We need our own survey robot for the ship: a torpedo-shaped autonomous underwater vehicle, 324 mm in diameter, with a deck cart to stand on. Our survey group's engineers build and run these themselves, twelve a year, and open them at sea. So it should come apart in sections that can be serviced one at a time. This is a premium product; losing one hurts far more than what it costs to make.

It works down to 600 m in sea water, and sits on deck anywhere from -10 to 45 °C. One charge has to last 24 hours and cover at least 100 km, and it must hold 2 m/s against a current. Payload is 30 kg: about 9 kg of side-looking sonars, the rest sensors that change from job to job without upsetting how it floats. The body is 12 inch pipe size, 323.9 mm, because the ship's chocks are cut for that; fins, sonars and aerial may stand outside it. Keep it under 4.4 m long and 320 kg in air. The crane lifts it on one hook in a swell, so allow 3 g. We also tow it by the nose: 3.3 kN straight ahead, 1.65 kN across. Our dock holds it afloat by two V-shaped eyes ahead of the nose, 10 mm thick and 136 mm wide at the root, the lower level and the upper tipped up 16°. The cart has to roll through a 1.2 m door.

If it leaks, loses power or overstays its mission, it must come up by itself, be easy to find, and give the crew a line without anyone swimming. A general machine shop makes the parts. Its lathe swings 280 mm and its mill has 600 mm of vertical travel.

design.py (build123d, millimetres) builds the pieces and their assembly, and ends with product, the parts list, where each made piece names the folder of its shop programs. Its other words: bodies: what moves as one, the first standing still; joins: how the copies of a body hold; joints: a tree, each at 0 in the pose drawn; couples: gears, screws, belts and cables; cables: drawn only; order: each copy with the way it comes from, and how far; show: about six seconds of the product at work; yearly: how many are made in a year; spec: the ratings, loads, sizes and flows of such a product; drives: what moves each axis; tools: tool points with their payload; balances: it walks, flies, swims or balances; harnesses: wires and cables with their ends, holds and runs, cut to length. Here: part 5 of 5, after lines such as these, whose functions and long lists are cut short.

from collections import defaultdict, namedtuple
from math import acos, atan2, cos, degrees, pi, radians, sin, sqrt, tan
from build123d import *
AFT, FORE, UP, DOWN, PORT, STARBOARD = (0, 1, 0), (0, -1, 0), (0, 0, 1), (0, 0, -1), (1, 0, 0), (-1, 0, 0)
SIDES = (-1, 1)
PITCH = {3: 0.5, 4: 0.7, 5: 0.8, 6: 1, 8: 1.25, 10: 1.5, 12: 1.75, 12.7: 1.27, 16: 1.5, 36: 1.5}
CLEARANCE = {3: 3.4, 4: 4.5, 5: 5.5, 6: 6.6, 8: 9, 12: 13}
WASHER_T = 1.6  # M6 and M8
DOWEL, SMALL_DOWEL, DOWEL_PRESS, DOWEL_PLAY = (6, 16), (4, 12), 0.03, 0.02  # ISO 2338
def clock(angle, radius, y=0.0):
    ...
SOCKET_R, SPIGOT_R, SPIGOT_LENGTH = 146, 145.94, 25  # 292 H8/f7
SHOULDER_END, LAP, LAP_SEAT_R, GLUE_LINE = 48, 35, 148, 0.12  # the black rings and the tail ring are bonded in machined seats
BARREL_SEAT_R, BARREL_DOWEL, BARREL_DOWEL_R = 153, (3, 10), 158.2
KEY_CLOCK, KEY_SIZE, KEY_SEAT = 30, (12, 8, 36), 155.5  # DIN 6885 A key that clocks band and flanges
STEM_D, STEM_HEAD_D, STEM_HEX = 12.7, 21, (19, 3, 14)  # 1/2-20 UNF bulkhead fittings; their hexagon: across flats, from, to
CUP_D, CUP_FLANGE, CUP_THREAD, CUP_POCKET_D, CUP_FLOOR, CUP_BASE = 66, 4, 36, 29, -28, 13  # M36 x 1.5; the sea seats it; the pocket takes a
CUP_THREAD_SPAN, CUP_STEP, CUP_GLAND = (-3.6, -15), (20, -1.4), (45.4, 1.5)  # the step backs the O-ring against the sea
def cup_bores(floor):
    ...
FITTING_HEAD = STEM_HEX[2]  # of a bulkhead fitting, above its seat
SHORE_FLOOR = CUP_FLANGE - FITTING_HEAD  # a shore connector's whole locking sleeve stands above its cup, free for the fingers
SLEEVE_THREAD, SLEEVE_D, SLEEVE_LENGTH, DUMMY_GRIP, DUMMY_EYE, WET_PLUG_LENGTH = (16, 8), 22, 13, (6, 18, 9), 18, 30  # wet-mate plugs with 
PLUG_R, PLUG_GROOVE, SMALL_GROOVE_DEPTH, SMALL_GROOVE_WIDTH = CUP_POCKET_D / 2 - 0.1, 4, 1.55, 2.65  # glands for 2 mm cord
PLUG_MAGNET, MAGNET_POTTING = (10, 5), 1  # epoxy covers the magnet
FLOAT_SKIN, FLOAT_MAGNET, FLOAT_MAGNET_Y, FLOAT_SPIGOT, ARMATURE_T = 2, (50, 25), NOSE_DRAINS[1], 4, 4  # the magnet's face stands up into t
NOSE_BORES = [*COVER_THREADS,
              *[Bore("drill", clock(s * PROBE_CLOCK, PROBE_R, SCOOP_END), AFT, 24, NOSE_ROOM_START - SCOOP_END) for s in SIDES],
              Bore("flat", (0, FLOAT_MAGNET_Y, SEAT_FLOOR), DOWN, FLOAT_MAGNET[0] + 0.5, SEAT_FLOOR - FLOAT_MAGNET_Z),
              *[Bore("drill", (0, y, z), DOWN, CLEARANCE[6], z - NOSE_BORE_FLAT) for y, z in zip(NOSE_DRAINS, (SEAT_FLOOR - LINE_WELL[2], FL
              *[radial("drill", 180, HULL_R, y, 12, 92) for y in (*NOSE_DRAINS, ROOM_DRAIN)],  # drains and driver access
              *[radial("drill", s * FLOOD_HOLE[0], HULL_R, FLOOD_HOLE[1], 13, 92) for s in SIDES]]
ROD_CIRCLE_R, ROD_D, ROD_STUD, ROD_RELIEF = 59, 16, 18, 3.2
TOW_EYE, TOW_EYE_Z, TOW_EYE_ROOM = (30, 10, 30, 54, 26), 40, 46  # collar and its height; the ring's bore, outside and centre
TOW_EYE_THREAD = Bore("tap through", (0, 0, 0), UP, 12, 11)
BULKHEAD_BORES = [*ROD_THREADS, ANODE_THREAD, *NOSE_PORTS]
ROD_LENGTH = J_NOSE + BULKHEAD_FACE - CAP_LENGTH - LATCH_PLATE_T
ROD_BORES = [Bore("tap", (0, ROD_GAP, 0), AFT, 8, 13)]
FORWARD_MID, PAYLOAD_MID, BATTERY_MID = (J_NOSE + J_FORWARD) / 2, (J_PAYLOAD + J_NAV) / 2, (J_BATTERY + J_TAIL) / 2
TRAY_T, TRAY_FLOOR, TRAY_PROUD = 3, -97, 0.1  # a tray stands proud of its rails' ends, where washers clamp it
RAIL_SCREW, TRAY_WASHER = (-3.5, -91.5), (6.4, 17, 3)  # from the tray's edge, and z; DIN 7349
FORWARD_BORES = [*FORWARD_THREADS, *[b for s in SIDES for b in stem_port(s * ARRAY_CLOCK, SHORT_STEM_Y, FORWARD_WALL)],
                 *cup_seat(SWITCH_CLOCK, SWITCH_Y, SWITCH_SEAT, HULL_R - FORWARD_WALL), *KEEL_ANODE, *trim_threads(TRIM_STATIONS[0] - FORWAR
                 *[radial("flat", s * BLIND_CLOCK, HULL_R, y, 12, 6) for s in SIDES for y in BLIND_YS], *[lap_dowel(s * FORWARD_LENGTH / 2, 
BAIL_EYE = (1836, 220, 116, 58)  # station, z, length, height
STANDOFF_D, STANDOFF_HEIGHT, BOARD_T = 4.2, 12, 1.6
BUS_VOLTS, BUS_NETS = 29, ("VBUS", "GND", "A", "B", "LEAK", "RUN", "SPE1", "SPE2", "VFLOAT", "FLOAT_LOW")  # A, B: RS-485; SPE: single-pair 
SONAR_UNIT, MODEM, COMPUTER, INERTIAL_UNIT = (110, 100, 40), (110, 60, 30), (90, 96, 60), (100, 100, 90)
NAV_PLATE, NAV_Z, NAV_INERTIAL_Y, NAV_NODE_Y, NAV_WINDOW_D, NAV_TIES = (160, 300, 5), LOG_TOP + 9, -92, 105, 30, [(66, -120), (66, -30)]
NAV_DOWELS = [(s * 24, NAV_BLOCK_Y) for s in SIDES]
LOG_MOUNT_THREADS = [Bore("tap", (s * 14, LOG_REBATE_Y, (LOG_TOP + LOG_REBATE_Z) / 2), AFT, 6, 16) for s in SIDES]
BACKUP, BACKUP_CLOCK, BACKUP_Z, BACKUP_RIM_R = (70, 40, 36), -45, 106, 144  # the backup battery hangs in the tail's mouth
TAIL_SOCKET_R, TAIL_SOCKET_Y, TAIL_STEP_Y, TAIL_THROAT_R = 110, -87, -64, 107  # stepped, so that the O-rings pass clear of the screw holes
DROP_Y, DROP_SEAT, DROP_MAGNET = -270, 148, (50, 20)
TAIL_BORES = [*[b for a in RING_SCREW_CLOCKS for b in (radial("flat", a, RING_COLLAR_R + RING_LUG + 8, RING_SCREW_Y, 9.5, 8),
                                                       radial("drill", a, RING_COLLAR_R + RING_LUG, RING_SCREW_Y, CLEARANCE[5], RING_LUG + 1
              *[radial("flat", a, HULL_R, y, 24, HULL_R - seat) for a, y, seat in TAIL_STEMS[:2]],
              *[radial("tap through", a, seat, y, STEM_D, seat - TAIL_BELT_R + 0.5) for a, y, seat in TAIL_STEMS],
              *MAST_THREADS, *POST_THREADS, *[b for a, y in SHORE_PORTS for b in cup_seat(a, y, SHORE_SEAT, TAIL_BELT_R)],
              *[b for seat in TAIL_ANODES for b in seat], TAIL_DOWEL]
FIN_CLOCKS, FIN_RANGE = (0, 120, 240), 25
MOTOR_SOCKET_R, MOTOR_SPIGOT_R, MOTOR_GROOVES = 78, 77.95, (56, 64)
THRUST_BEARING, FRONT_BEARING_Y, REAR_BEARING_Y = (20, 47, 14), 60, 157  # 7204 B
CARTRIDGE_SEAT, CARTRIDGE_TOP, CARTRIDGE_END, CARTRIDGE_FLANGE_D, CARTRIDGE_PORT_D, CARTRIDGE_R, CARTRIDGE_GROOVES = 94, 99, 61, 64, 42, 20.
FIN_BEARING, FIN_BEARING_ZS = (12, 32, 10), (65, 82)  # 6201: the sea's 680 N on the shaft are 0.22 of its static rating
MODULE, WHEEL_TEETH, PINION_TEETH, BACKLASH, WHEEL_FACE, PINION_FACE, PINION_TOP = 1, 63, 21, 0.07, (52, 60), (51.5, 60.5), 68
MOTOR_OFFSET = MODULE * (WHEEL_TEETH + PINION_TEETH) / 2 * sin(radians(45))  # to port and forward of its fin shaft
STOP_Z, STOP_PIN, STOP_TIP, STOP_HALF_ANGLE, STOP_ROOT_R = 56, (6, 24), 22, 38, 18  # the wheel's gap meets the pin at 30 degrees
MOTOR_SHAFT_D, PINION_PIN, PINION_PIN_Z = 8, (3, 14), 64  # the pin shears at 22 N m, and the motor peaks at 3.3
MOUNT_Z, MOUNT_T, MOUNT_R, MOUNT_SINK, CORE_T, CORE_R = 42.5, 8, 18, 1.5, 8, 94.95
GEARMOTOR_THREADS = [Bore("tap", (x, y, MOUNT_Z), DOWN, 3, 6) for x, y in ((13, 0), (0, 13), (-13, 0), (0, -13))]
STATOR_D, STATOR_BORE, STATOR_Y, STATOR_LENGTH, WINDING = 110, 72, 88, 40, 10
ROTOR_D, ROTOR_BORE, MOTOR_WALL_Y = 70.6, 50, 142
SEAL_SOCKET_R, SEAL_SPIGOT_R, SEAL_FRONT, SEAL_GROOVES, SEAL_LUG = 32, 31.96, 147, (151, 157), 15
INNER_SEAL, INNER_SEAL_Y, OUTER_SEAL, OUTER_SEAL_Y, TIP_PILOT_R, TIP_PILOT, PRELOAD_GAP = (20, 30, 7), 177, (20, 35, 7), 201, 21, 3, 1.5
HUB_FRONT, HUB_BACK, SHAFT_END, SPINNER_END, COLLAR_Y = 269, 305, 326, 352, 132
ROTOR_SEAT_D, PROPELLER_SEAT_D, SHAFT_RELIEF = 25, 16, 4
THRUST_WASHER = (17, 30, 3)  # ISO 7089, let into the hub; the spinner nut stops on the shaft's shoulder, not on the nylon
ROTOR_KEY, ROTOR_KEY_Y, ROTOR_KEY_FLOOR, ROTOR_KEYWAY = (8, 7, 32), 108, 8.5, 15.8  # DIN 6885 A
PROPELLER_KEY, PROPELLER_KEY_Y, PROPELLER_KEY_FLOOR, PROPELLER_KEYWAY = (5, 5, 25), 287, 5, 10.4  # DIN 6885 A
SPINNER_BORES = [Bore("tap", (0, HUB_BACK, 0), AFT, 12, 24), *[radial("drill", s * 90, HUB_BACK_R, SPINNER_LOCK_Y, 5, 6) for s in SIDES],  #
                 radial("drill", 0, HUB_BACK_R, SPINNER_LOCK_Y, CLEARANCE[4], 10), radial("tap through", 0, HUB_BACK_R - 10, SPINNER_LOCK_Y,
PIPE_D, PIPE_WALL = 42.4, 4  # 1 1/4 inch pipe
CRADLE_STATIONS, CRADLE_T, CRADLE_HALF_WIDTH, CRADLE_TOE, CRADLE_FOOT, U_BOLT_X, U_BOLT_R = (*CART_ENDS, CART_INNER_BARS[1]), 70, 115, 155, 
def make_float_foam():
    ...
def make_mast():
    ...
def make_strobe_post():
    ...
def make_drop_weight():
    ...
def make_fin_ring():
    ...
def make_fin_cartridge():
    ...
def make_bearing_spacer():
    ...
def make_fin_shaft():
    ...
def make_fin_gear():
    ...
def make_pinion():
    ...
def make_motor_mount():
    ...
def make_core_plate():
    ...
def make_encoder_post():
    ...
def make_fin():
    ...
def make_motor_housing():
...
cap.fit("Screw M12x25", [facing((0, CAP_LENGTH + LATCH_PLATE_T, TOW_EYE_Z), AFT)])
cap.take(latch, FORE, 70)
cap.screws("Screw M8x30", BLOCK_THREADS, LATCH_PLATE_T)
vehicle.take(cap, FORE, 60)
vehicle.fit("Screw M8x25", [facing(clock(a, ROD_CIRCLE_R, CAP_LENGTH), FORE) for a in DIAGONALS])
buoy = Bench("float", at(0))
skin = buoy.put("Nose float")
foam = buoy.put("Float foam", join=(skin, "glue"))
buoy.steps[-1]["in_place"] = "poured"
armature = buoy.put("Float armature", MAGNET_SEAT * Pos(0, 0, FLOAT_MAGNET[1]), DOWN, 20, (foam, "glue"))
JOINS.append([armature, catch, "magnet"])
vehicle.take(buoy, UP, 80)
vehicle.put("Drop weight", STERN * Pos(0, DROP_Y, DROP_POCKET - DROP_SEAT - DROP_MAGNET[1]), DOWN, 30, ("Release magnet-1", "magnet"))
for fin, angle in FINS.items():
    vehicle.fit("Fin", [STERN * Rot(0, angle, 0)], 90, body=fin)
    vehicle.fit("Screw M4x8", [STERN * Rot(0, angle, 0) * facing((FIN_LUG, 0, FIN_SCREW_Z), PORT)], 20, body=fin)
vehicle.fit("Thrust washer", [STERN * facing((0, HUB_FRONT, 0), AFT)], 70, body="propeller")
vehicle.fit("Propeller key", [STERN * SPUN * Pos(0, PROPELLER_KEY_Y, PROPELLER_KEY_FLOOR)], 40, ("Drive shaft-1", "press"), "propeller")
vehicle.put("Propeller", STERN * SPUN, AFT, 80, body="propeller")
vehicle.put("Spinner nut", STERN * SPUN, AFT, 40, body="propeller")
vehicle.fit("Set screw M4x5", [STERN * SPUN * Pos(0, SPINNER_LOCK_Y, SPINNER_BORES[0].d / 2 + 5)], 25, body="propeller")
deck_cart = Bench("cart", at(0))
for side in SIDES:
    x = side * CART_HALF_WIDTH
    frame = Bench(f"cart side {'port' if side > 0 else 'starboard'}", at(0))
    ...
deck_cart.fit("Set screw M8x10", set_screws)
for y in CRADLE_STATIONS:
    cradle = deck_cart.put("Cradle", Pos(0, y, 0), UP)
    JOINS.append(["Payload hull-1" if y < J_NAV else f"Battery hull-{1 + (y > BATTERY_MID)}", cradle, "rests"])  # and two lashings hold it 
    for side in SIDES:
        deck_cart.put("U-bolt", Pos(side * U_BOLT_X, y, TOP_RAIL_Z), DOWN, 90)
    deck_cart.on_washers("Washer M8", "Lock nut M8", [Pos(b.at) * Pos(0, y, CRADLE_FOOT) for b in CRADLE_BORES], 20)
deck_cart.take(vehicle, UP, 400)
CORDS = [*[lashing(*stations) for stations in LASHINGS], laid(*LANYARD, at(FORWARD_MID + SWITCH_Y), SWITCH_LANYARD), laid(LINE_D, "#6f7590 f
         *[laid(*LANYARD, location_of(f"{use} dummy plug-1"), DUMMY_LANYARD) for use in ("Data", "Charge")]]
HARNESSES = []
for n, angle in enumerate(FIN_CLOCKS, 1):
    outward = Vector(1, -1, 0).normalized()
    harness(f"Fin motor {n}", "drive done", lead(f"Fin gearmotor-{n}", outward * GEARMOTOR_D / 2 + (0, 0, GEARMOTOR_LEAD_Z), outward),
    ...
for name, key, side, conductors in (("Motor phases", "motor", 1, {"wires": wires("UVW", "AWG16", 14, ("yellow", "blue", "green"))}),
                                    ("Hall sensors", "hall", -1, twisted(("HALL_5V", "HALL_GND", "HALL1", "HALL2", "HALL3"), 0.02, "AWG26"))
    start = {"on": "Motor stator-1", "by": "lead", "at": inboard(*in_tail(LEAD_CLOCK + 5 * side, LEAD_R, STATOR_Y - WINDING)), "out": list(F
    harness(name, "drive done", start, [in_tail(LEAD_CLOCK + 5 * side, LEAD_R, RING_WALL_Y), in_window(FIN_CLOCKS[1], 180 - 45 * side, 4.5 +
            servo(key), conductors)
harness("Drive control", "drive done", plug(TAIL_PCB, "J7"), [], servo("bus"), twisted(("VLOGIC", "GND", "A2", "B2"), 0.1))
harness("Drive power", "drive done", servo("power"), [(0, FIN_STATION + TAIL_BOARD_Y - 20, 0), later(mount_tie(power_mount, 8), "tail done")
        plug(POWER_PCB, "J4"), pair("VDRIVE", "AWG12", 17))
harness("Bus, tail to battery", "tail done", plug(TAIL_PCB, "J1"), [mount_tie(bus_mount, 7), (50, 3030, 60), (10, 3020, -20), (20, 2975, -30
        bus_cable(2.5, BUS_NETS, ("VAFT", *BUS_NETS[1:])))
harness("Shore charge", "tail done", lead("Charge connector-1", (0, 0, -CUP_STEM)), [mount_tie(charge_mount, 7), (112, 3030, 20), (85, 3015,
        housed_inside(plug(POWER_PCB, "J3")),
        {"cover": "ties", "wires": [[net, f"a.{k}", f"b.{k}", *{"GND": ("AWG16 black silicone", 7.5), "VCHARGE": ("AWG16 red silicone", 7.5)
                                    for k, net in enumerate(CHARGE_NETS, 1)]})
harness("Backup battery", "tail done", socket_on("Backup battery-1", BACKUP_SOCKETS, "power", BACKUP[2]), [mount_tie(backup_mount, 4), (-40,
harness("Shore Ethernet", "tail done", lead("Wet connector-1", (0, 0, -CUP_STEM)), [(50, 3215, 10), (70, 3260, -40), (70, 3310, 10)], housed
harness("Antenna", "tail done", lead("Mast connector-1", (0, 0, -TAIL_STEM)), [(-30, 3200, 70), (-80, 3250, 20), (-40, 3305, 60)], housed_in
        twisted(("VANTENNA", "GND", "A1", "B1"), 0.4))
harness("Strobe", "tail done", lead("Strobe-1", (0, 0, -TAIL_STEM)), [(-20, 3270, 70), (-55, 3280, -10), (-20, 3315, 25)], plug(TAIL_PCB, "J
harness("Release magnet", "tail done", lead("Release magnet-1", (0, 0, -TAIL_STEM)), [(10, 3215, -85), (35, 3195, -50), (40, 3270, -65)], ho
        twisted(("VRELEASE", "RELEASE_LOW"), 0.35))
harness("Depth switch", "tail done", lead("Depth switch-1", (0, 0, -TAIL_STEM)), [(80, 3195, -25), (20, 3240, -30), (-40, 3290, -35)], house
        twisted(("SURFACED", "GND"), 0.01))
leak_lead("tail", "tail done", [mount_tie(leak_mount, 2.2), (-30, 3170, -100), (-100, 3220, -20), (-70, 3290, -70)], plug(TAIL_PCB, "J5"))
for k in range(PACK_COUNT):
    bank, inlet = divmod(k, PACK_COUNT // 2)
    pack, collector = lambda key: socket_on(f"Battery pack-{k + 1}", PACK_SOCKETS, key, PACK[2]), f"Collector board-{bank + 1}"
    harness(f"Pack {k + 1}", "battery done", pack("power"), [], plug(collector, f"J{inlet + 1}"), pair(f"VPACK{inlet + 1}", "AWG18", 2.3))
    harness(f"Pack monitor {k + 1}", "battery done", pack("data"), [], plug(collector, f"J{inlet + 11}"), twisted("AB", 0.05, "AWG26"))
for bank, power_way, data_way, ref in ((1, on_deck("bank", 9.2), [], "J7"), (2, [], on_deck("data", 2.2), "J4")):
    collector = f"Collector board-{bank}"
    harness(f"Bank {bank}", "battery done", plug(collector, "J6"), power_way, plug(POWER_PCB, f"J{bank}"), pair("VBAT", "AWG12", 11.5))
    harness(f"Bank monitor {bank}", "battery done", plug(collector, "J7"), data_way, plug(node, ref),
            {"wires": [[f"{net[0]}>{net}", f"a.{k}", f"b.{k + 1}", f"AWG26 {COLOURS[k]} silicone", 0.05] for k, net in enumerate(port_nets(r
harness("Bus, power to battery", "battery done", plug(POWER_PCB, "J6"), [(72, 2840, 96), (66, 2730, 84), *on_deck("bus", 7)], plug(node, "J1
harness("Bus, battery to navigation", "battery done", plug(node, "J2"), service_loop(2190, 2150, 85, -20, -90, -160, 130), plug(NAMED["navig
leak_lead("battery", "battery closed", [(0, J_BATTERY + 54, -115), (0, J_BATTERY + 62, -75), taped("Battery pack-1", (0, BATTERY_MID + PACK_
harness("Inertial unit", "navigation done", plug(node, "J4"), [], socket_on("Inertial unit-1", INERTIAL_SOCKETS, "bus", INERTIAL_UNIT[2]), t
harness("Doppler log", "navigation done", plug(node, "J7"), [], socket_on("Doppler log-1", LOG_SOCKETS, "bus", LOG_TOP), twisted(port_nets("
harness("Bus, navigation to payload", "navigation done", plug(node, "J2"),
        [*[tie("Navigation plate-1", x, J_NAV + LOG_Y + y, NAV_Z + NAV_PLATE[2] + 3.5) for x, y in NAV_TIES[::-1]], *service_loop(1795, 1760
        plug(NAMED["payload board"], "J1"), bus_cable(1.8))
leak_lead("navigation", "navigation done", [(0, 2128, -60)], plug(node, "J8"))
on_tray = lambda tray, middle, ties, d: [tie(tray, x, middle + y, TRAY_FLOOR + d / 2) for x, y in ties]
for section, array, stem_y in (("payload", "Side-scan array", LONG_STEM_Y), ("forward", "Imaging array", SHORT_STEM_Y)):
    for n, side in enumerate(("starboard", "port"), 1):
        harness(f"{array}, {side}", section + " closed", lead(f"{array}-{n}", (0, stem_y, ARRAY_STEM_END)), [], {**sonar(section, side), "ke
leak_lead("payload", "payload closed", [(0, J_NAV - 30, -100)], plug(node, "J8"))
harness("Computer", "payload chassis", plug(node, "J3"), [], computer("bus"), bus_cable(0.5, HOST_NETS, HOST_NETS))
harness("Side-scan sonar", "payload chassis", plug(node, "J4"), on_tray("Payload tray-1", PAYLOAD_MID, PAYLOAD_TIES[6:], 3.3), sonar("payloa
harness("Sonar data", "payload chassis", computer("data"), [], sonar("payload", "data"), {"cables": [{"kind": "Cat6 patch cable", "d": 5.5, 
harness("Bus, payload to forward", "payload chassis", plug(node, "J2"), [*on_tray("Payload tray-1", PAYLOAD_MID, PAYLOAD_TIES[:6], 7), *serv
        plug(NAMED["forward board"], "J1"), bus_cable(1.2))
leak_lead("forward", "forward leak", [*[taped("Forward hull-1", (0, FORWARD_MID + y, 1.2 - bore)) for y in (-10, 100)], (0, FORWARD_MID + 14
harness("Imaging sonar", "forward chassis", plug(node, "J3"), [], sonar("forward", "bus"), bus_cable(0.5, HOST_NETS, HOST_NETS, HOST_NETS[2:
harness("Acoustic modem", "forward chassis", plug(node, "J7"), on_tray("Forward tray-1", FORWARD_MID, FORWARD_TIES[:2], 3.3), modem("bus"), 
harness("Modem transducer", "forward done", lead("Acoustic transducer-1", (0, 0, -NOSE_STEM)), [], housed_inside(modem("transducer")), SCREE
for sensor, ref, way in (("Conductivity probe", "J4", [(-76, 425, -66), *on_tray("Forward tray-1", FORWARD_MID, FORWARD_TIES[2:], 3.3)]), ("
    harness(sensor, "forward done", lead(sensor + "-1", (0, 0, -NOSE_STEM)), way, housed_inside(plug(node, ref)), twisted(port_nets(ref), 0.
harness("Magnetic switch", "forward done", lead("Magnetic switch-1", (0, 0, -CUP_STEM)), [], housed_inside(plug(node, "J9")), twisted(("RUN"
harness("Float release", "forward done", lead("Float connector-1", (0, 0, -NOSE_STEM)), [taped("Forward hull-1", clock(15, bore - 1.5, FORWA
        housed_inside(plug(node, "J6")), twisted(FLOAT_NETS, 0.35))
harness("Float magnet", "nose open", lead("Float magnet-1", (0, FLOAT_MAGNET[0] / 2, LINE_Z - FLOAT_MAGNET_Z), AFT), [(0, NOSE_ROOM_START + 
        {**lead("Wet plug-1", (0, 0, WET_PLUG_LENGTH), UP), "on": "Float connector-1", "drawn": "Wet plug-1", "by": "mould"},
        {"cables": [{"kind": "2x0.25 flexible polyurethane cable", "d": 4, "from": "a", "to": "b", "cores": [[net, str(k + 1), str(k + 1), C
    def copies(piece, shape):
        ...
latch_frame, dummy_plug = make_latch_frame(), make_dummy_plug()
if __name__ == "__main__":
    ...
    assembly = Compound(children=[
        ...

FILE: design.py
        *copies("Mast", make_mast()),  # Mast
        *copies("Strobe post", make_strobe_post()),  # Strobe post
        *copies("Drop weight", make_drop_weight()),  # Drop weight
        *copies("Fin ring", make_fin_ring()),  # Fin ring
        *copies("Fin cartridge", make_fin_cartridge()),  # Fin cartridge
        *copies("Bearing spacer", make_bearing_spacer()),  # Bearing spacer
        *copies("Fin shaft", make_fin_shaft()),  # Fin shaft
        *copies("Fin gear", make_fin_gear()),  # Fin gear
        *copies("Pinion", make_pinion()),  # Pinion
        *copies("Motor mount", make_motor_mount()),  # Motor mount
        *copies("Core plate", make_core_plate()),  # Core plate
        *copies("Encoder post", make_encoder_post()),  # Encoder post
        *copies("Fin", make_fin()),  # Fin
        *copies("Motor housing", make_motor_housing()),  # Motor housing
        *copies("Seal housing", make_seal_housing()),  # Seal housing
        *copies("Backing ring", make_backing_ring()),  # Backing ring
        *copies("Tail cone", make_tail_cone()),  # Tail cone
        *copies("Drive shaft", make_drive_shaft()),  # Drive shaft
        *copies("Rotor hub", make_rotor_hub()),  # Rotor hub
        *copies("Propeller", make_propeller()),  # Propeller
        *copies("Spinner nut", make_spinner_nut()),  # Spinner nut
        *copies("Cart rail", make_cart_rail()),  # Cart rail
        *copies("Cart cross pipe", make_cart_cross_pipe()),  # Cart cross pipe
        *copies("Cart post", make_cart_post()),  # Cart post
        *copies("Cradle", make_cradle()),  # Cradle
        *copies("Motor stator", make_stator()),  # Motor stator
        *copies("Motor rotor", make_ring(ROTOR_BORE, ROTOR_D, STATOR_LENGTH)),  # Motor rotor
        *copies("Fin gearmotor", make_gearmotor()),  # Fin gearmotor
        *copies("Fin gearmotor shaft", make_gearmotor_shaft()),  # Fin gearmotor shaft
        *copies("Fin encoder", make_encoder()),  # Fin encoder
        *copies("Servo drive", make_servo_drive()),  # Servo drive
        *copies("Battery pack", make_battery_pack()),  # Battery pack
        *copies("Backup battery", make_unit(BACKUP, BACKUP_SOCKETS)),  # Backup battery
        *copies("Computer", make_computer()),  # Computer
        *copies("Sonar transceiver", make_unit(SONAR_UNIT, SONAR_SOCKETS)),  # Sonar transceiver
        *copies("Acoustic modem", make_unit(MODEM, MODEM_SOCKETS)),  # Acoustic modem
        *copies("Inertial unit", make_unit(INERTIAL_UNIT, INERTIAL_SOCKETS, [(x, y - NAV_INERTIAL_Y) for x, y in NAV_DOWELS])),  # Inertial unit
        *copies("Doppler log", make_doppler_log()),  # Doppler log
        *copies("Side-scan array", make_long_array()),  # Side-scan array
        *copies("Imaging array", make_short_array()),  # Imaging array
        *copies("Conductivity probe", make_fitting(NOSE_STEM, plain_head(STEM_HEAD_D, PROBE_LENGTH, 4))),  # Conductivity probe
        *copies("Acoustic transducer", make_fitting(NOSE_STEM, plain_head(STEM_HEAD_D, PROBE_LENGTH, 2))),  # Acoustic transducer
        *copies("Pressure sensor", make_fitting(NOSE_STEM, plain_head(24, 45), (22, 3, 14))),  # Pressure sensor
        *copies("Vacuum port", make_fitting(NOSE_STEM, plain_head(STEM_HEAD_D, 20))),  # Vacuum port
        *copies("Magnetic switch", make_fitting(CUP_STEM, plain_head(STEM_HEAD_D, FITTING_HEAD))),  # Magnetic switch
        *copies("Wet connector", make_fitting(CUP_STEM, CONNECTOR_HEAD)),  # Wet connector
        *copies("Charge connector", make_fitting(CUP_STEM, CONNECTOR_HEAD)),  # Charge connector
        *copies("Float connector", make_fitting(NOSE_STEM, CONNECTOR_HEAD)),  # Float connector
        *copies("Data dummy plug", dummy_plug),  # Data dummy plug
        *copies("Charge dummy plug", dummy_plug),  # Charge dummy plug
        *copies("Wet plug", make_wet_plug()),  # Wet plug
        *copies("Float magnet", make_float_magnet()),  # Float magnet
        *copies("Float armature", make_ring(0, FLOAT_MAGNET[0], ARMATURE_T)),  # Float armature
        *copies("Float foam", make_float_foam()),  # Float foam
        *copies("Mast connector", make_fitting(TAIL_STEM, CONNECTOR_HEAD)),  # Mast connector
        *copies("Antenna", make_antenna()),  # Antenna
        *copies("Strobe", make_fitting(TAIL_STEM, STROBE_HEAD, (36, STALK, STALK + 7))),  # Strobe
        *copies("Release magnet", make_fitting(TAIL_STEM, plain_head(*DROP_MAGNET), (46, 10, DROP_MAGNET[1]))),  # Release magnet
        *copies("Depth switch", make_fitting(TAIL_STEM, plain_head(STEM_HEAD_D, FITTING_HEAD))),  # Depth switch
        *copies("Tow eye", make_tow_eye()),  # Tow eye

        *copies("Leak probe", make_leak_probe()),  # Leak probe
        *copies("Tie mount", make_tie_mount(True)),  # Tie mount
        *copies("Deck tie mount", make_tie_mount(False)),  # Deck tie mount
        *copies("Trim weight", make_trim_weight()),  # Trim weight
        *copies("Rod collar", make_rod_collar()),  # Rod collar
        *copies("Anode", make_ring(CLEARANCE[8], 50, 12)),  # Anode
        *copies("Hull anode", make_hull_anode()),  # Hull anode
        *copies("Fin bearing inner ring", make_ring(FIN_BEARING[0], 18.4, FIN_BEARING[2])),  # Fin bearing inner ring
        *copies("Fin bearing outer ring", make_ring(18.9, *FIN_BEARING[1:])),  # Fin bearing outer ring
        *copies("Thrust bearing inner ring", make_ring(THRUST_BEARING[0], 31, THRUST_BEARING[2])),  # Thrust bearing inner ring
        *copies("Thrust bearing outer ring", make_ring(31.1, *THRUST_BEARING[1:])),  # Thrust bearing outer ring
        *copies("Preload wave spring", make_ring(39, 46.5, PRELOAD_GAP)),  # Preload wave spring
        *copies("Inner shaft seal", make_shaft_seal(INNER_SEAL)),  # Inner shaft seal
        *copies("Outer shaft seal", make_shaft_seal(OUTER_SEAL)),  # Outer shaft seal
        *copies("Sealing washer", make_ring(6.2, 11, 1)),  # Sealing washer
        *copies("Joint O-ring", make_stretched_ring(SOCKET_R)),  # Joint O-ring
        *copies("Lap O-ring", make_stretched_ring(LAP_SEAT_R)),  # Lap O-ring
        *copies("Barrel O-ring", make_stretched_ring(BARREL_SEAT_R)),  # Barrel O-ring
        *copies("Fin ring O-ring", make_stretched_ring(TAIL_SOCKET_R)),  # Fin ring O-ring
        *copies("Motor O-ring", make_stretched_ring(MOTOR_SOCKET_R)),  # Motor O-ring
        *copies("Log O-ring", make_o_ring(95, 3)),  # Log O-ring
        *copies("Seal housing O-ring", make_stretched_ring(SEAL_SOCKET_R, 2, SMALL_GROOVE_DEPTH)),  # Seal housing O-ring
        *copies("Cup O-ring", make_o_ring(40, 2)),  # Cup O-ring
        *copies("Cartridge O-ring", make_stretched_ring(CARTRIDGE_PORT_D / 2, 2, SMALL_GROOVE_DEPTH)),  # Cartridge O-ring
        *copies("Plug O-ring", make_o_ring(25.5, 2)),  # Plug O-ring
        *copies("Fin shaft O-ring", make_o_ring(12, 2)),  # Fin shaft O-ring
        *copies("Array O-ring", make_o_ring(11.5, 2)),  # Array O-ring
        *copies("Fitting O-ring", make_o_ring(15, 1.5)),  # Fitting O-ring
        *copies("Shaft circlip", make_circlip(11.5, 15.4, 1, 2)),  # Shaft circlip
        *copies("Bearing circlip", make_circlip(42, 49.5, 1.75, 12)),  # Bearing circlip
        *copies("Bore circlip", make_circlip(27.5, 33.7, 1.2, 8)),  # Bore circlip
        *copies("Clocking key", make_key(*KEY_SIZE)),  # Clocking key
        *copies("Rotor key", make_key(*ROTOR_KEY)),  # Rotor key
        *copies("Propeller key", make_key(*PROPELLER_KEY)),  # Propeller key
        *copies("Stop pin", make_dowel(*STOP_PIN)),  # Stop pin
        *copies("Dowel 6x16", make_dowel(*DOWEL)),  # Dowel 6x16
        *copies("Dowel 4x12", make_dowel(*SMALL_DOWEL)),  # Dowel 4x12
        *copies("Dowel 3x10", make_dowel(*BARREL_DOWEL)),  # Dowel 3x10
        *copies("Gear pin", make_dowel(4.09, 20)),  # Gear pin
        *copies("Pinion pin", make_dowel(PINION_PIN[0] + 0.09, PINION_PIN[1])),  # Pinion pin
        *copies("Encoder magnet", make_ring(0, 6, 2.5)),  # Encoder magnet
        *copies("Plug magnet", make_ring(0, *PLUG_MAGNET)),  # Plug magnet
        *copies("Standoff", make_ring(3, STANDOFF_D, STANDOFF_HEIGHT)),  # Standoff
        *copies("Board pillar", make_pillar()),  # Board pillar
        *copies("Screw M3x8", make_cap_screw(3, 8)),  # Screw M3x8
        *copies("Screw M4x8", make_cap_screw(4, 8)),  # Screw M4x8
        *copies("Screw M4x10", make_cap_screw(4, 10)),  # Screw M4x10
        *copies("Screw M4x12", make_cap_screw(4, 12)),  # Screw M4x12
        *copies("Screw M4x16", make_cap_screw(4, 16)),  # Screw M4x16
        *copies("Screw M4x20", make_cap_screw(4, 20)),  # Screw M4x20
        *copies("Screw M4x25", make_cap_screw(4, 25)),  # Screw M4x25
        *copies("Screw M5x12", make_cap_screw(5, 12)),  # Screw M5x12
        *copies("Screw M5x16", make_cap_screw(5, 16)),  # Screw M5x16
        *copies("Screw M5x20", make_cap_screw(5, 20)),  # Screw M5x20
        *copies("Screw M5x25", make_cap_screw(5, 25)),  # Screw M5x25
        *copies("Screw M5x50", make_cap_screw(5, 50)),  # Screw M5x50
        *copies("Screw M6x20", make_cap_screw(6, 20)),  # Screw M6x20
        *copies("Screw M6x25", make_cap_screw(6, 25)),  # Screw M6x25
        *copies("Screw M6x50", make_cap_screw(6, 50)),  # Screw M6x50
        *copies("Screw M6x80", make_cap_screw(6, 80)),  # Screw M6x80
        *copies("Screw M8x20", make_cap_screw(8, 20)),  # Screw M8x20
        *copies("Screw M8x25", make_cap_screw(8, 25)),  # Screw M8x25
        *copies("Screw M8x30", make_cap_screw(8, 30)),  # Screw M8x30
        *copies("Screw M8x60", make_cap_screw(8, 60)),  # Screw M8x60
        *copies("Screw M12x25", make_cap_screw(12, 25)),  # Screw M12x25
        *copies("Sunk screw M3x12", make_sunk_screw(3, 12)),  # Sunk screw M3x12
        *copies("Sunk screw M4x12", make_sunk_screw(4, 12)),  # Sunk screw M4x12
        *copies("Set screw M4x5", make_set_screw(4, 5)),  # Set screw M4x5
        *copies("Set screw M6x6", make_set_screw(6, 6)),  # Set screw M6x6
        *copies("Set screw M8x10", make_set_screw(8, 10)),  # Set screw M8x10
        *copies("Wide washer M6", make_ring(6.4, 18, WASHER_T)),  # Wide washer M6
        *copies("Washer M8", make_ring(8.4, 16, WASHER_T)),  # Washer M8
        *copies("Tray washer", make_ring(*TRAY_WASHER)),  # Tray washer
        *copies("Thrust washer", make_ring(*THRUST_WASHER)),  # Thrust washer
        *copies("Lock nut M6", make_lock_nut(6, 10, 5.2, 7)),  # Lock nut M6
        *copies("Lock nut M8", make_lock_nut(8, 13, 6.8, 9.2)),  # Lock nut M8
        *copies("Corner fitting", make_pipe_fitting(CORNER_ARMS)),  # Corner fitting
        *copies("Side outlet fitting", make_pipe_fitting(OUTLET_ARMS)),  # Side outlet fitting
        *copies("Tee fitting", make_pipe_fitting(TEE_ARMS)),  # Tee fitting
        *copies("Base flange", make_base_flange()),  # Base flange
        *copies("Castor fork", make_castor_fork()),  # Castor fork
        *copies("Castor rim", make_castor_rim()),  # Castor rim
        *copies("Castor tyre", make_castor_tyre()),  # Castor tyre
        *copies("Lashing ratchet", make_lashing_ratchet()),  # Lashing ratchet
        *copies("U-bolt", make_u_bolt()),  # U-bolt
    ])

YELLOW, YELLOW_PLASTIC, ORANGE, BLACK, BLACK_PLASTIC = "#e3c713 paint", "#e3c713 plastic", "#f2500f plastic", "#17181f paint", "black plastic"
BLACK_ANODISED = "#17181f hard anodised aluminium"
AL, SHEET_AL, STAINLESS, ACETAL = "aluminium 6061-T6", "aluminium 5052-H32", "stainless steel 316", "acetal (POM)"
GEARMOTOR = "brushless geared motor 32 mm, 111:1, 2.4 N m, 10 to 36 V, 18 W, with driver, Hall sensors and a cross-drilled 8 mm shaft"
THRUSTER = "frameless brushless torque motor 110 x 40 mm, 30 V 500 W, with Hall sensors"
CASTOR = "swivel castor 216 mm, pneumatic, with brake, 150 kg"
ANGULAR = "angular contact ball bearing 7204 B, 20 x 47 x 14"
HOLDING_MAGNET = "potted electric holding magnet, permanent type with a 30 N ejector pin: holds 500 N without current, lets go at 12 V 4 W"


def thread(male, d, start, end):
    return {"male": male, "d": d, "pitch": PITCH[d], "from": list(start), "to": list(end)}


def tapped(bores):
    return [thread(False, b.d, b.at, Vector(b.at) + Vector(b.along) * b.depth) for b in bores if b.kind.startswith("tap")]


def made(folder, material, finish, bores=(), studs=()):
    threads = [*tapped(bores), *studs]
    return {"folder": folder, "material": material, "finish": finish, **({"threads": threads} if threads else {})}


def bought(name, finish, grams, threads=(), **more):
    return {"bought": name, "finish": finish, "grams": grams, **({"threads": list(threads)} if threads else {}), **more}


def stainless(name):
    return {"bought": name, "material": STAINLESS, "finish": "stainless steel"}


def nitrile(name):
    return {"bought": name, "material": "rubber NBR", "finish": "black rubber"}


def cup(folder, floor):
    return made(folder, AL, BLACK_ANODISED, cup_bores(floor), [thread(True, CUP_THREAD, *[(0, 0, z) for z in CUP_THREAD_SPAN])])


def wet_fitting(name, finish, grams, stem, *threads):
    return bought(name + ", 1/2-20 UNF stem, 100 bar", finish, grams, [thread(True, STEM_D, (0, 0, 0), (0, 0, -stem)), *threads])


def wet_connector(contacts, stem):
    return wet_fitting("wet-mate bulkhead connector, " + contacts, BLACK_PLASTIC, 45, stem, thread(True, SLEEVE_THREAD[0], (0, 0, FITTING_HEAD), (0, 0, SLEEVE_END)))


def rotary_seal(size):
    return {"bought": "spring-energised PTFE rotary shaft seal {} x {} x {}, 150 bar".format(*size), "material": "PTFE", "finish": BLACK_PLASTIC}


def rail_fitting(name, grams, arms):
    return bought(f"slip-on {name} for 1 1/4 inch pipe", "aluminium", grams, tapped(fitting_threads(arms)), material="aluminium A356")


def fin_axis(name, angle, point, limits=None):
    return {"name": name, "type": "hinge", "on": "hull", "moves": name, "at": spot(TAIL * Rot(0, angle, 0), point), "axis": list(clock(angle, 1)),
            **({"range": limits} if limits else {})}


def steer(upper, port, starboard, turns):
    return {"move": {"upper fin": upper, "port fin": port, "starboard fin": starboard, "propeller": 360 * turns}, "seconds": 1.2, "steady": True}


product = {
    "name": "Autonomous underwater vehicle, 324 mm, on its deck cart",
    "yearly": 12,
    "pieces": {
        "Nose fairing": made("nose_fairing", "HDPE", YELLOW_PLASTIC, NOSE_BORES),
        "Nose cover": made("nose_cover", "HDPE", YELLOW_PLASTIC),
        "Nose float": made("nose_float", "PA12", YELLOW_PLASTIC),
        "Nose cap": made("nose_cap", ACETAL, BLACK_PLASTIC),
        "Latch plate": made("latch_plate", AL, BLACK_ANODISED),
        "Latch block": made("latch_block", AL, BLACK_ANODISED),
        "Lower latch frame": made("latch_frame", STAINLESS, "stainless steel"),
        "Upper latch frame": made("latch_frame", STAINLESS, "#3a3d44 stainless steel"),
        "Tie rod": made("tie_rod", AL, "aluminium", ROD_BORES, [thread(True, 10, (0, ROD_LENGTH + ROD_RELIEF, 0), (0, ROD_LENGTH + ROD_STUD, 0))]),
        "Tow tube": made("tow_tube", AL, BLACK_ANODISED),
        "Nose weight": made("nose_weight", "mild steel S235", "zinc steel"),
        "Front bulkhead": made("front_bulkhead", AL, BLACK_ANODISED, BULKHEAD_BORES),
        "Black socket ring": made("socket_ring", AL, BLACK),
        "Coupling ring": made("coupling_ring", AL, YELLOW),
        "Navigation housing": made("navigation_housing", AL, YELLOW),
        "Forward hull": made("forward_hull", AL, YELLOW, FORWARD_BORES),
        "Payload hull": made("payload_hull", AL, YELLOW),
        "Aft payload hull": made("aft_payload_hull", AL, YELLOW),
        "Battery hull": made("battery_hull", AL, YELLOW),
        "Battery end ring": made("battery_end_ring", AL, YELLOW),
        "Frame ring": made("frame_ring", AL, "aluminium"),
        "Trim plate": made("trim_plate", STAINLESS, "stainless steel"),
        "Half band": made("half_band", AL, BLACK_ANODISED),
        "Top plate": made("top_plate", "acrylic", "white plastic"),
        "Port cup": cup("port_cup", CUP_FLOOR),
        "Shore cup": cup("shore_cup", SHORE_FLOOR),
        "Pull plug": made("pull_plug", "PVC", BLACK_PLASTIC),
        "Array bracket": made("array_bracket", AL, BLACK_ANODISED),
        "Lifting bail": made("lifting_bail", AL, "aluminium"),
        "Ear block": made("ear_block", AL, "aluminium"),
        "Ear shim": made("ear_shim", SHEET_AL, "aluminium"),
        "Bail strap": made("bail_strap", STAINLESS, "stainless steel"),
        "Strap liner": made("strap_liner", "rubber EPDM", "black rubber"),
        "Forward tray": made("forward_tray", SHEET_AL, "aluminium"),
        "Payload tray": made("payload_tray", SHEET_AL, "aluminium"),
        "Battery tray": made("battery_tray", SHEET_AL, "aluminium"),
        "Battery deck": made("battery_deck", SHEET_AL, "aluminium"),
        "Navigation plate": made("navigation_plate", SHEET_AL, "aluminium"),
        "Navigation block": made("navigation_block", AL, "aluminium"),
        "Section board": made("section_board", "FR4", "green plastic"),
        "Collector board": made("collector_board", "FR4", "green plastic"),
        "Power board": made("power_board", "FR4", "green plastic"),
        "Tail board": made("tail_board", "FR4", "green plastic"),
        "Tail ring": made("tail_ring", AL, YELLOW),
        "Backup bracket": made("backup_bracket", SHEET_AL, "aluminium"),
        "Tail housing": made("tail_housing", "aluminium A356", YELLOW, TAIL_BORES),  # heat treated to T6 and impregnated at the foundry, and proved at 75 bar
        "Mast": made("mast", "PA12", ORANGE),
        "Strobe post": made("strobe_post", "PA12", ORANGE),
        "Drop weight": made("drop_weight", "mild steel S235", BLACK),
        "Fin ring": made("fin_ring", AL, BLACK_ANODISED),
        "Fin cartridge": made("fin_cartridge", AL, BLACK_ANODISED),
        "Bearing spacer": made("bearing_spacer", AL, "aluminium"),
        "Fin shaft": made("fin_shaft", STAINLESS, "stainless steel"),  # strain-hardened bar, 690 MPa (ASTM A276 B)
        "Fin gear": made("fin_gear", "alloy steel 42CrMo4", "blackened steel"),
        "Pinion": made("pinion", "alloy steel 42CrMo4", "blackened steel"),
        "Motor mount": made("motor_mount", AL, "aluminium"),
        "Core plate": made("core_plate", AL, "aluminium"),
        "Encoder post": made("encoder_post", AL, "aluminium"),
        "Fin": made("fin", "PA12", "#63666b plastic"),
        "Motor housing": made("motor_housing", AL, YELLOW),
        "Seal housing": made("seal_housing", AL, BLACK_ANODISED),
        "Backing ring": made("backing_ring", STAINLESS, "stainless steel"),
        "Tail cone": made("tail_cone", ACETAL, YELLOW_PLASTIC),
        "Drive shaft": made("drive_shaft", STAINLESS, "stainless steel", (), [thread(True, 12, (0, HUB_BACK + SHAFT_RELIEF, 0), (0, SHAFT_END, 0))]),
        "Rotor hub": made("rotor_hub", AL, "aluminium"),
        "Propeller": made("propeller", "PA12", "white plastic"),
        "Spinner nut": made("spinner_nut", STAINLESS, "stainless steel", SPINNER_BORES),
        "Cart rail": made("cart_rail", AL, "aluminium"),
        "Cart cross pipe": made("cart_cross_pipe", AL, "aluminium"),
        "Cart post": made("cart_post", AL, "aluminium"),
        "Cradle": made("cradle", "HDPE", "#8d9096 plastic"),
        "Motor stator": bought(THRUSTER, "copper", 1750),
        "Motor rotor": bought(THRUSTER, "steel", 590),
        "Fin gearmotor": bought(GEARMOTOR, "steel", 240, tapped(GEARMOTOR_THREADS)),
        "Fin gearmotor shaft": bought(GEARMOTOR, "steel", 10),
        "Fin encoder": bought("absolute magnetic encoder module, 12 bit, 5 V, analogue output", BLACK_PLASTIC, 10),
        "Servo drive": bought("brushless servo drive, 12 to 55 V, 30 A, RS-485", "aluminium", 110),
        "Battery pack": bought("lithium-ion battery pack 29 V 18 Ah, 522 Wh, with protection board, thermistor, balancer and RS-485 monitor", "#2f5fa8 plastic", 3000, tapped(PACK_THREADS)),
        "Backup battery": bought("primary lithium battery 21 V 1.5 Ah in a case, with fuse and protection diode", "#2f5fa8 plastic", 160, tapped(foot_threads(BACKUP))),
        "Computer": bought("PC/104 computer stack with converter, data drive and two single-pair Ethernet ports, 9 to 36 V, 12 W", "green plastic", 650, tapped(foot_threads(COMPUTER))),
        "Sonar transceiver": bought("two-channel sonar transceiver, 18 to 36 V, 15 W", "aluminium", 700, tapped(foot_threads(SONAR_UNIT))),
        "Acoustic modem": bought("acoustic modem, 12 to 36 V, 8 W", "aluminium", 300, tapped(foot_threads(MODEM))),
        "Inertial unit": bought("fibre-optic inertial navigation unit, 18 to 36 V, 12 W", "dark grey paint", 1600, tapped(foot_threads(INERTIAL_UNIT))),
        "Doppler log": bought("Doppler velocity log 600 kHz, 12 to 36 V, 4 W, 100 bar", BLACK_PLASTIC, 1700, tapped(LOG_MOUNT_THREADS)),
        "Side-scan array": bought("side-scan sonar array 300 kHz, potted, 100 bar", BLACK_PLASTIC, 2300),
        "Imaging array": bought("side-scan sonar array 900 kHz, potted, 100 bar", BLACK_PLASTIC, 1400),
        "Conductivity probe": wet_fitting("conductivity and temperature probe, RS-485", BLACK_PLASTIC, 180, NOSE_STEM),
        "Acoustic transducer": wet_fitting("acoustic modem transducer 25 kHz", BLACK_PLASTIC, 200, NOSE_STEM),
        "Pressure sensor": wet_fitting("pressure sensor, RS-485", "stainless steel", 140, NOSE_STEM),
        "Vacuum port": wet_fitting("vacuum test and pressure relief vent valve", "stainless steel", 70, NOSE_STEM),
        "Magnetic switch": wet_fitting("magnetic reed switch, normally closed, 100 V 0.5 A", BLACK_PLASTIC, 25, CUP_STEM),
        "Wet connector": wet_connector("4 female contacts for data", CUP_STEM),
        "Charge connector": wet_connector("5 female contacts, 10 A each", CUP_STEM),
        "Float connector": wet_connector("2 female contacts", NOSE_STEM),
        "Data dummy plug": bought("wet-mate dummy plug, 4 pins, with locking sleeve", "#c0281e plastic", 12, tapped([SLEEVE_BORE])),
        "Charge dummy plug": bought("wet-mate dummy plug, 5 pins, with locking sleeve", "#c0281e plastic", 12, tapped([SLEEVE_BORE])),
        "Wet plug": bought("wet-mate cable plug, 2 pins, with locking sleeve", BLACK_PLASTIC, 15, tapped([SLEEVE_BORE])),
        "Float magnet": bought(HOLDING_MAGNET + ", 100 bar", "stainless steel", 320, tapped([FLOAT_MAGNET_THREAD])),
        "Float armature": bought("armature plate 50 x 4 for a holding magnet", "stainless steel", 60, material="stainless steel 430"),
        "Float foam": bought("epoxy casting resin with hollow glass spheres (syntactic), 0.5 g/cm3, 100 bar", "white plastic", 690, material="resin"),
        "Mast connector": wet_connector("4 female contacts", TAIL_STEM),
        "Antenna": bought("potted GPS, Iridium and Wi-Fi antenna with radios, RS-485, on a 4-pin wet-mate plug with locking sleeve, 100 bar", BLACK_PLASTIC, 130, tapped([SLEEVE_BORE])),
        "Strobe": wet_fitting("potted LED strobe, 10 to 36 V, 1 W", "clear", 120, TAIL_STEM),
        "Release magnet": wet_fitting(HOLDING_MAGNET, "stainless steel", 270, TAIL_STEM),
        "Depth switch": wet_fitting("pressure switch, normally closed, opens at 0.3 bar", "stainless steel", 50, TAIL_STEM),
        "Tow eye": bought("lifting eye nut DIN 582 M12", "#3a3d44 stainless steel", 160, tapped([TOW_EYE_THREAD]), material=STAINLESS),
        "Leak probe": bought("leak probe, two contacts", "#2f5fa8 plastic", 3),
        "Tie mount": bought("adhesive cable tie mount 19 x 19", "white plastic", 1.2, material="PA6"),
        "Deck tie mount": bought("adhesive cable tie mount 19 x 19", "white plastic", 1.2, material="PA6"),
        "Trim weight": bought("coated lead ballast weight 1.5 kg", "dark grey paint", 1500),
        "Rod collar": bought("set collar DIN 705 A 16", "stainless steel", 38, tapped([COLLAR_THREAD]), material=STAINLESS),
        "Anode": bought("zinc disc anode 50 x 12", "zinc", 160, material="zinc"),
        "Hull anode": bought("zinc button anode 35 x 11", "zinc", 60, material="zinc"),
        "Fin bearing inner ring": {"bought": "BEARING 6201"},
        "Fin bearing outer ring": {"bought": "BEARING 6201"},
        "Thrust bearing inner ring": bought(ANGULAR, "steel", 40),
        "Thrust bearing outer ring": bought(ANGULAR, "steel", 70),
        "Preload wave spring": bought("bearing preload wave spring 39 x 46.5, free height 3, 200 N", "steel", 3, material="spring steel", flexible=True),
        "Inner shaft seal": rotary_seal(INNER_SEAL),
        "Outer shaft seal": rotary_seal(OUTER_SEAL),
        "Sealing washer": bought("bonded seal washer M6", "stainless steel", 0.5, material=STAINLESS),
        "Joint O-ring": nitrile("ORING 279x3.53"),
        "Lap O-ring": nitrile("ORING 279x3.53"),
        "Barrel O-ring": nitrile("ORING 291.7x3.53"),
        "Fin ring O-ring": nitrile("ORING 209.1x3.53"),
        "Motor O-ring": nitrile("ORING 145.6x3.53"),
        "Log O-ring": nitrile("ORING 95x3"),
        "Seal housing O-ring": nitrile("ORING 59x2"),
        "Cup O-ring": nitrile("ORING 40x2"),
        "Cartridge O-ring": nitrile("ORING 38x2"),
        "Plug O-ring": nitrile("ORING 25.5x2"),
        "Fin shaft O-ring": nitrile("ORING 12x2"),
        "Array O-ring": nitrile("ORING 11.5x2"),
        "Fitting O-ring": nitrile("ORING 15x1.5"),
        "Shaft circlip": bought("circlip DIN 471 12 x 1", "steel", 0.5, material="spring steel", flexible=True),
        "Bearing circlip": bought("circlip DIN 472 47 x 1.75", "steel", 6, material="spring steel", flexible=True),
        "Bore circlip": bought("circlip DIN 472 32 x 1.2", "steel", 2.3, material="spring steel", flexible=True),
        "Clocking key": bought("parallel key DIN 6885 A 12 x 8 x 36", "stainless steel", 26, material=STAINLESS),
        "Rotor key": bought("parallel key DIN 6885 A 8 x 7 x 32", "stainless steel", 13, material=STAINLESS),
        "Propeller key": bought("parallel key DIN 6885 A 5 x 5 x 25", "stainless steel", 5, material=STAINLESS),
        "Stop pin": bought("hardened dowel pin ISO 8734 6 m6 x 24", "steel", 5.3, material="bearing steel 100Cr6"),
        "Dowel 6x16": bought("dowel pin ISO 2338 6 m6 x 16", "stainless steel", 3.6, material=STAINLESS),
        "Dowel 4x12": bought("dowel pin ISO 2338 4 m6 x 12", "stainless steel", 1.2, material=STAINLESS),
        "Dowel 3x10": bought("dowel pin ISO 2338 3 m6 x 10", "stainless steel", 0.6, material=STAINLESS),
        "Pinion pin": bought("coiled pin ISO 8750 3 x 14", "steel", 0.6),  # 3.15 to 3.35 across when free; drawn solid and nearly closed
        "Gear pin": bought("coiled pin ISO 8750 4 x 20", "steel", 1.5),  # 4.2 to 4.4 across when free; drawn solid and nearly closed
        "Encoder magnet": {"bought": "MAGNET 6x2.5 magnetised across its diameter"},
        "Plug magnet": {"bought": "MAGNET 10x5"},
        "Standoff": {"bought": "STANDOFF M3x12"},
        "Board pillar": bought("hexagon spacer M4 x 100, male and female", "aluminium", 15, [*tapped([PILLAR_BORE]), thread(True, 4, (0, 0, 0), (0, 0, -PILLAR_STUD))]),
        "Screw M3x8": stainless("ISO4762 M3x8 with thread lock"),
        "Screw M4x8": stainless("ISO4762 M4x8 with thread lock"),
        "Screw M4x10": stainless("ISO4762 M4x10 with thread lock"),
        "Screw M4x12": stainless("ISO4762 M4x12 with thread lock"),
        "Screw M4x16": stainless("ISO4762 M4x16 with thread lock"),
        "Screw M4x20": stainless("ISO4762 M4x20 with thread lock"),
        "Screw M4x25": stainless("ISO4762 M4x25 with thread lock"),
        "Screw M5x12": stainless("ISO4762 M5x12 with thread lock"),
        "Screw M5x16": stainless("ISO4762 M5x16 with thread lock"),
        "Screw M5x20": stainless("ISO4762 M5x20 with thread lock"),
        "Screw M5x25": stainless("ISO4762 M5x25 with thread lock"),
        "Screw M5x50": stainless("ISO4762 M5x50 with thread lock"),
        "Screw M6x20": stainless("ISO4762 M6x20 with thread lock"),
        "Screw M6x25": stainless("ISO4762 M6x25 with isolating paste"),
        "Screw M6x50": stainless("ISO4762 M6x50"),
        "Screw M6x80": stainless("ISO4762 M6x80"),
        "Screw M8x20": stainless("ISO4762 M8x20 with thread lock"),
        "Screw M8x25": stainless("ISO4762 M8x25 with thread lock"),
        "Screw M8x30": stainless("ISO4762 M8x30 with thread lock"),
        "Screw M8x60": stainless("ISO4762 M8x60"),
        "Screw M12x25": stainless("ISO4762 M12x25 with thread lock"),
        "Sunk screw M3x12": stainless("ISO10642 M3x12 with thread lock"),
        "Sunk screw M4x12": stainless("ISO10642 M4x12 with thread lock"),
        "Set screw M4x5": stainless("ISO4026 M4x5 with thread lock"),
        "Set screw M6x6": stainless("ISO4026 M6x6 with thread lock"),
        "Set screw M8x10": stainless("ISO4026 M8x10 with thread lock"),
        "Wide washer M6": bought("wide washer ISO 7093 6.4 x 18", "stainless steel", 2.8, material=STAINLESS),
        "Washer M8": stainless("ISO7089 M8"),
        "Tray washer": bought("thick washer DIN 7349 6.4 x 17 x 3", "stainless steel", 4.6, material=STAINLESS),
        "Thrust washer": stainless("ISO7089 M16"),
        "Lock nut M6": stainless("ISO7040 M6"),
        "Lock nut M8": stainless("ISO7040 M8"),
        "Corner fitting": rail_fitting("side outlet elbow", 450, CORNER_ARMS),
        "Side outlet fitting": rail_fitting("side outlet tee", 390, OUTLET_ARMS),
        "Tee fitting": rail_fitting("tee", 280, TEE_ARMS),
        "Base flange": rail_fitting("base flange", 390, FOOT_ARMS),
        "Castor fork": bought(CASTOR, "zinc steel", 1500),
        "Castor rim": bought(CASTOR, "white paint", 600),
        "Castor tyre": bought(CASTOR, "black rubber", 700),
        "Lashing ratchet": bought("rope ratchet for 8 mm rope", BLACK_PLASTIC, 150),
        "U-bolt": bought("U-bolt M8 for 1 1/4 inch pipe", "stainless steel", 72,
                         [thread(True, 8, (0, s * U_BOLT_R, U_BOLT_TOP), (0, s * U_BOLT_R, PIPE_D / 2)) for s in SIDES], material=STAINLESS),
    },

    "bodies": dict(BODIES),
    "joins": JOINS,
    "joints": [{"name": "propeller", "type": "hinge", "on": "hull", "moves": "propeller", "at": spot(TAIL, (0, REAR_BEARING_Y, 0)), "axis": list(FORE)},
               *[fin_axis(fin, a, (0, 0, FIN_BEARING_ZS[1]), [-FIN_RANGE, FIN_RANGE]) for fin, a in FINS.items()],
               *[fin_axis(fin + " pinion", a, (MOTOR_OFFSET, -MOTOR_OFFSET, MOUNT_Z)) for fin, a in FINS.items()]],
    "couples": [{"follows": fin + " pinion", "drive": fin, "ratio": -WHEEL_TEETH / PINION_TEETH, "between": [f"Pinion-{n}", f"Fin gear-{n}"]}
                for n, fin in enumerate(FINS, 1)],
    "drives": [{"joint": "propeller", "by": ["Motor stator-1", "Motor rotor-1"], "rated": 5, "peak": 9, "speed": 4800},  # the servo drive's 17 and 30 A
               *[{"joint": fin, "by": [f"Fin gearmotor-{n}", f"Fin gearmotor shaft-{n}"], "rated": 6, "peak": 10, "speed": 30} for n, fin in enumerate(FINS, 1)]],
    "balances": True,  # it swims
    "tools": [{"on": "Payload tray-1", "at": spot(at(PAYLOAD_MID), (0, 0, TRAY_FLOOR)), "payload_kg": 30}],
    "cables": CORDS,
    "harnesses": HARNESSES,
    "order": deck_cart.steps,
    "show": [steer(25, -12, -12, 2), steer(-25, 12, 12, 4), steer(0, 25, -25, 6), steer(0, -25, 25, 8), steer(0, 0, 0, 10)],
    "spec": {"grams": 323000,  # an estimate: 286 kg, 3 kg less than it displaces, and 37 kg of cart
             "depth_m": 600, "volts": BUS_VOLTS, "watts": 215, "run_hours": 24, "ip": 68, "use": "sea water, outdoor", "celsius": [-10, 45],
             "loads": [{"on": "Lifting bail-1", "newtons": 8400, "way": list(UP), "at": spot(at(BAIL_EYE[0]), (0, 0, BAIL_EYE[1] + BAIL_EYE[3] / 2))},
                       *[{"on": "Tow eye-1", "newtons": newtons, "way": list(way), "at": spot(location_of("Tow eye-1"), (0, 0, TOW_EYE[4]))}
                         for newtons, way in ((3300, FORE), (1650, UP))]]},
}
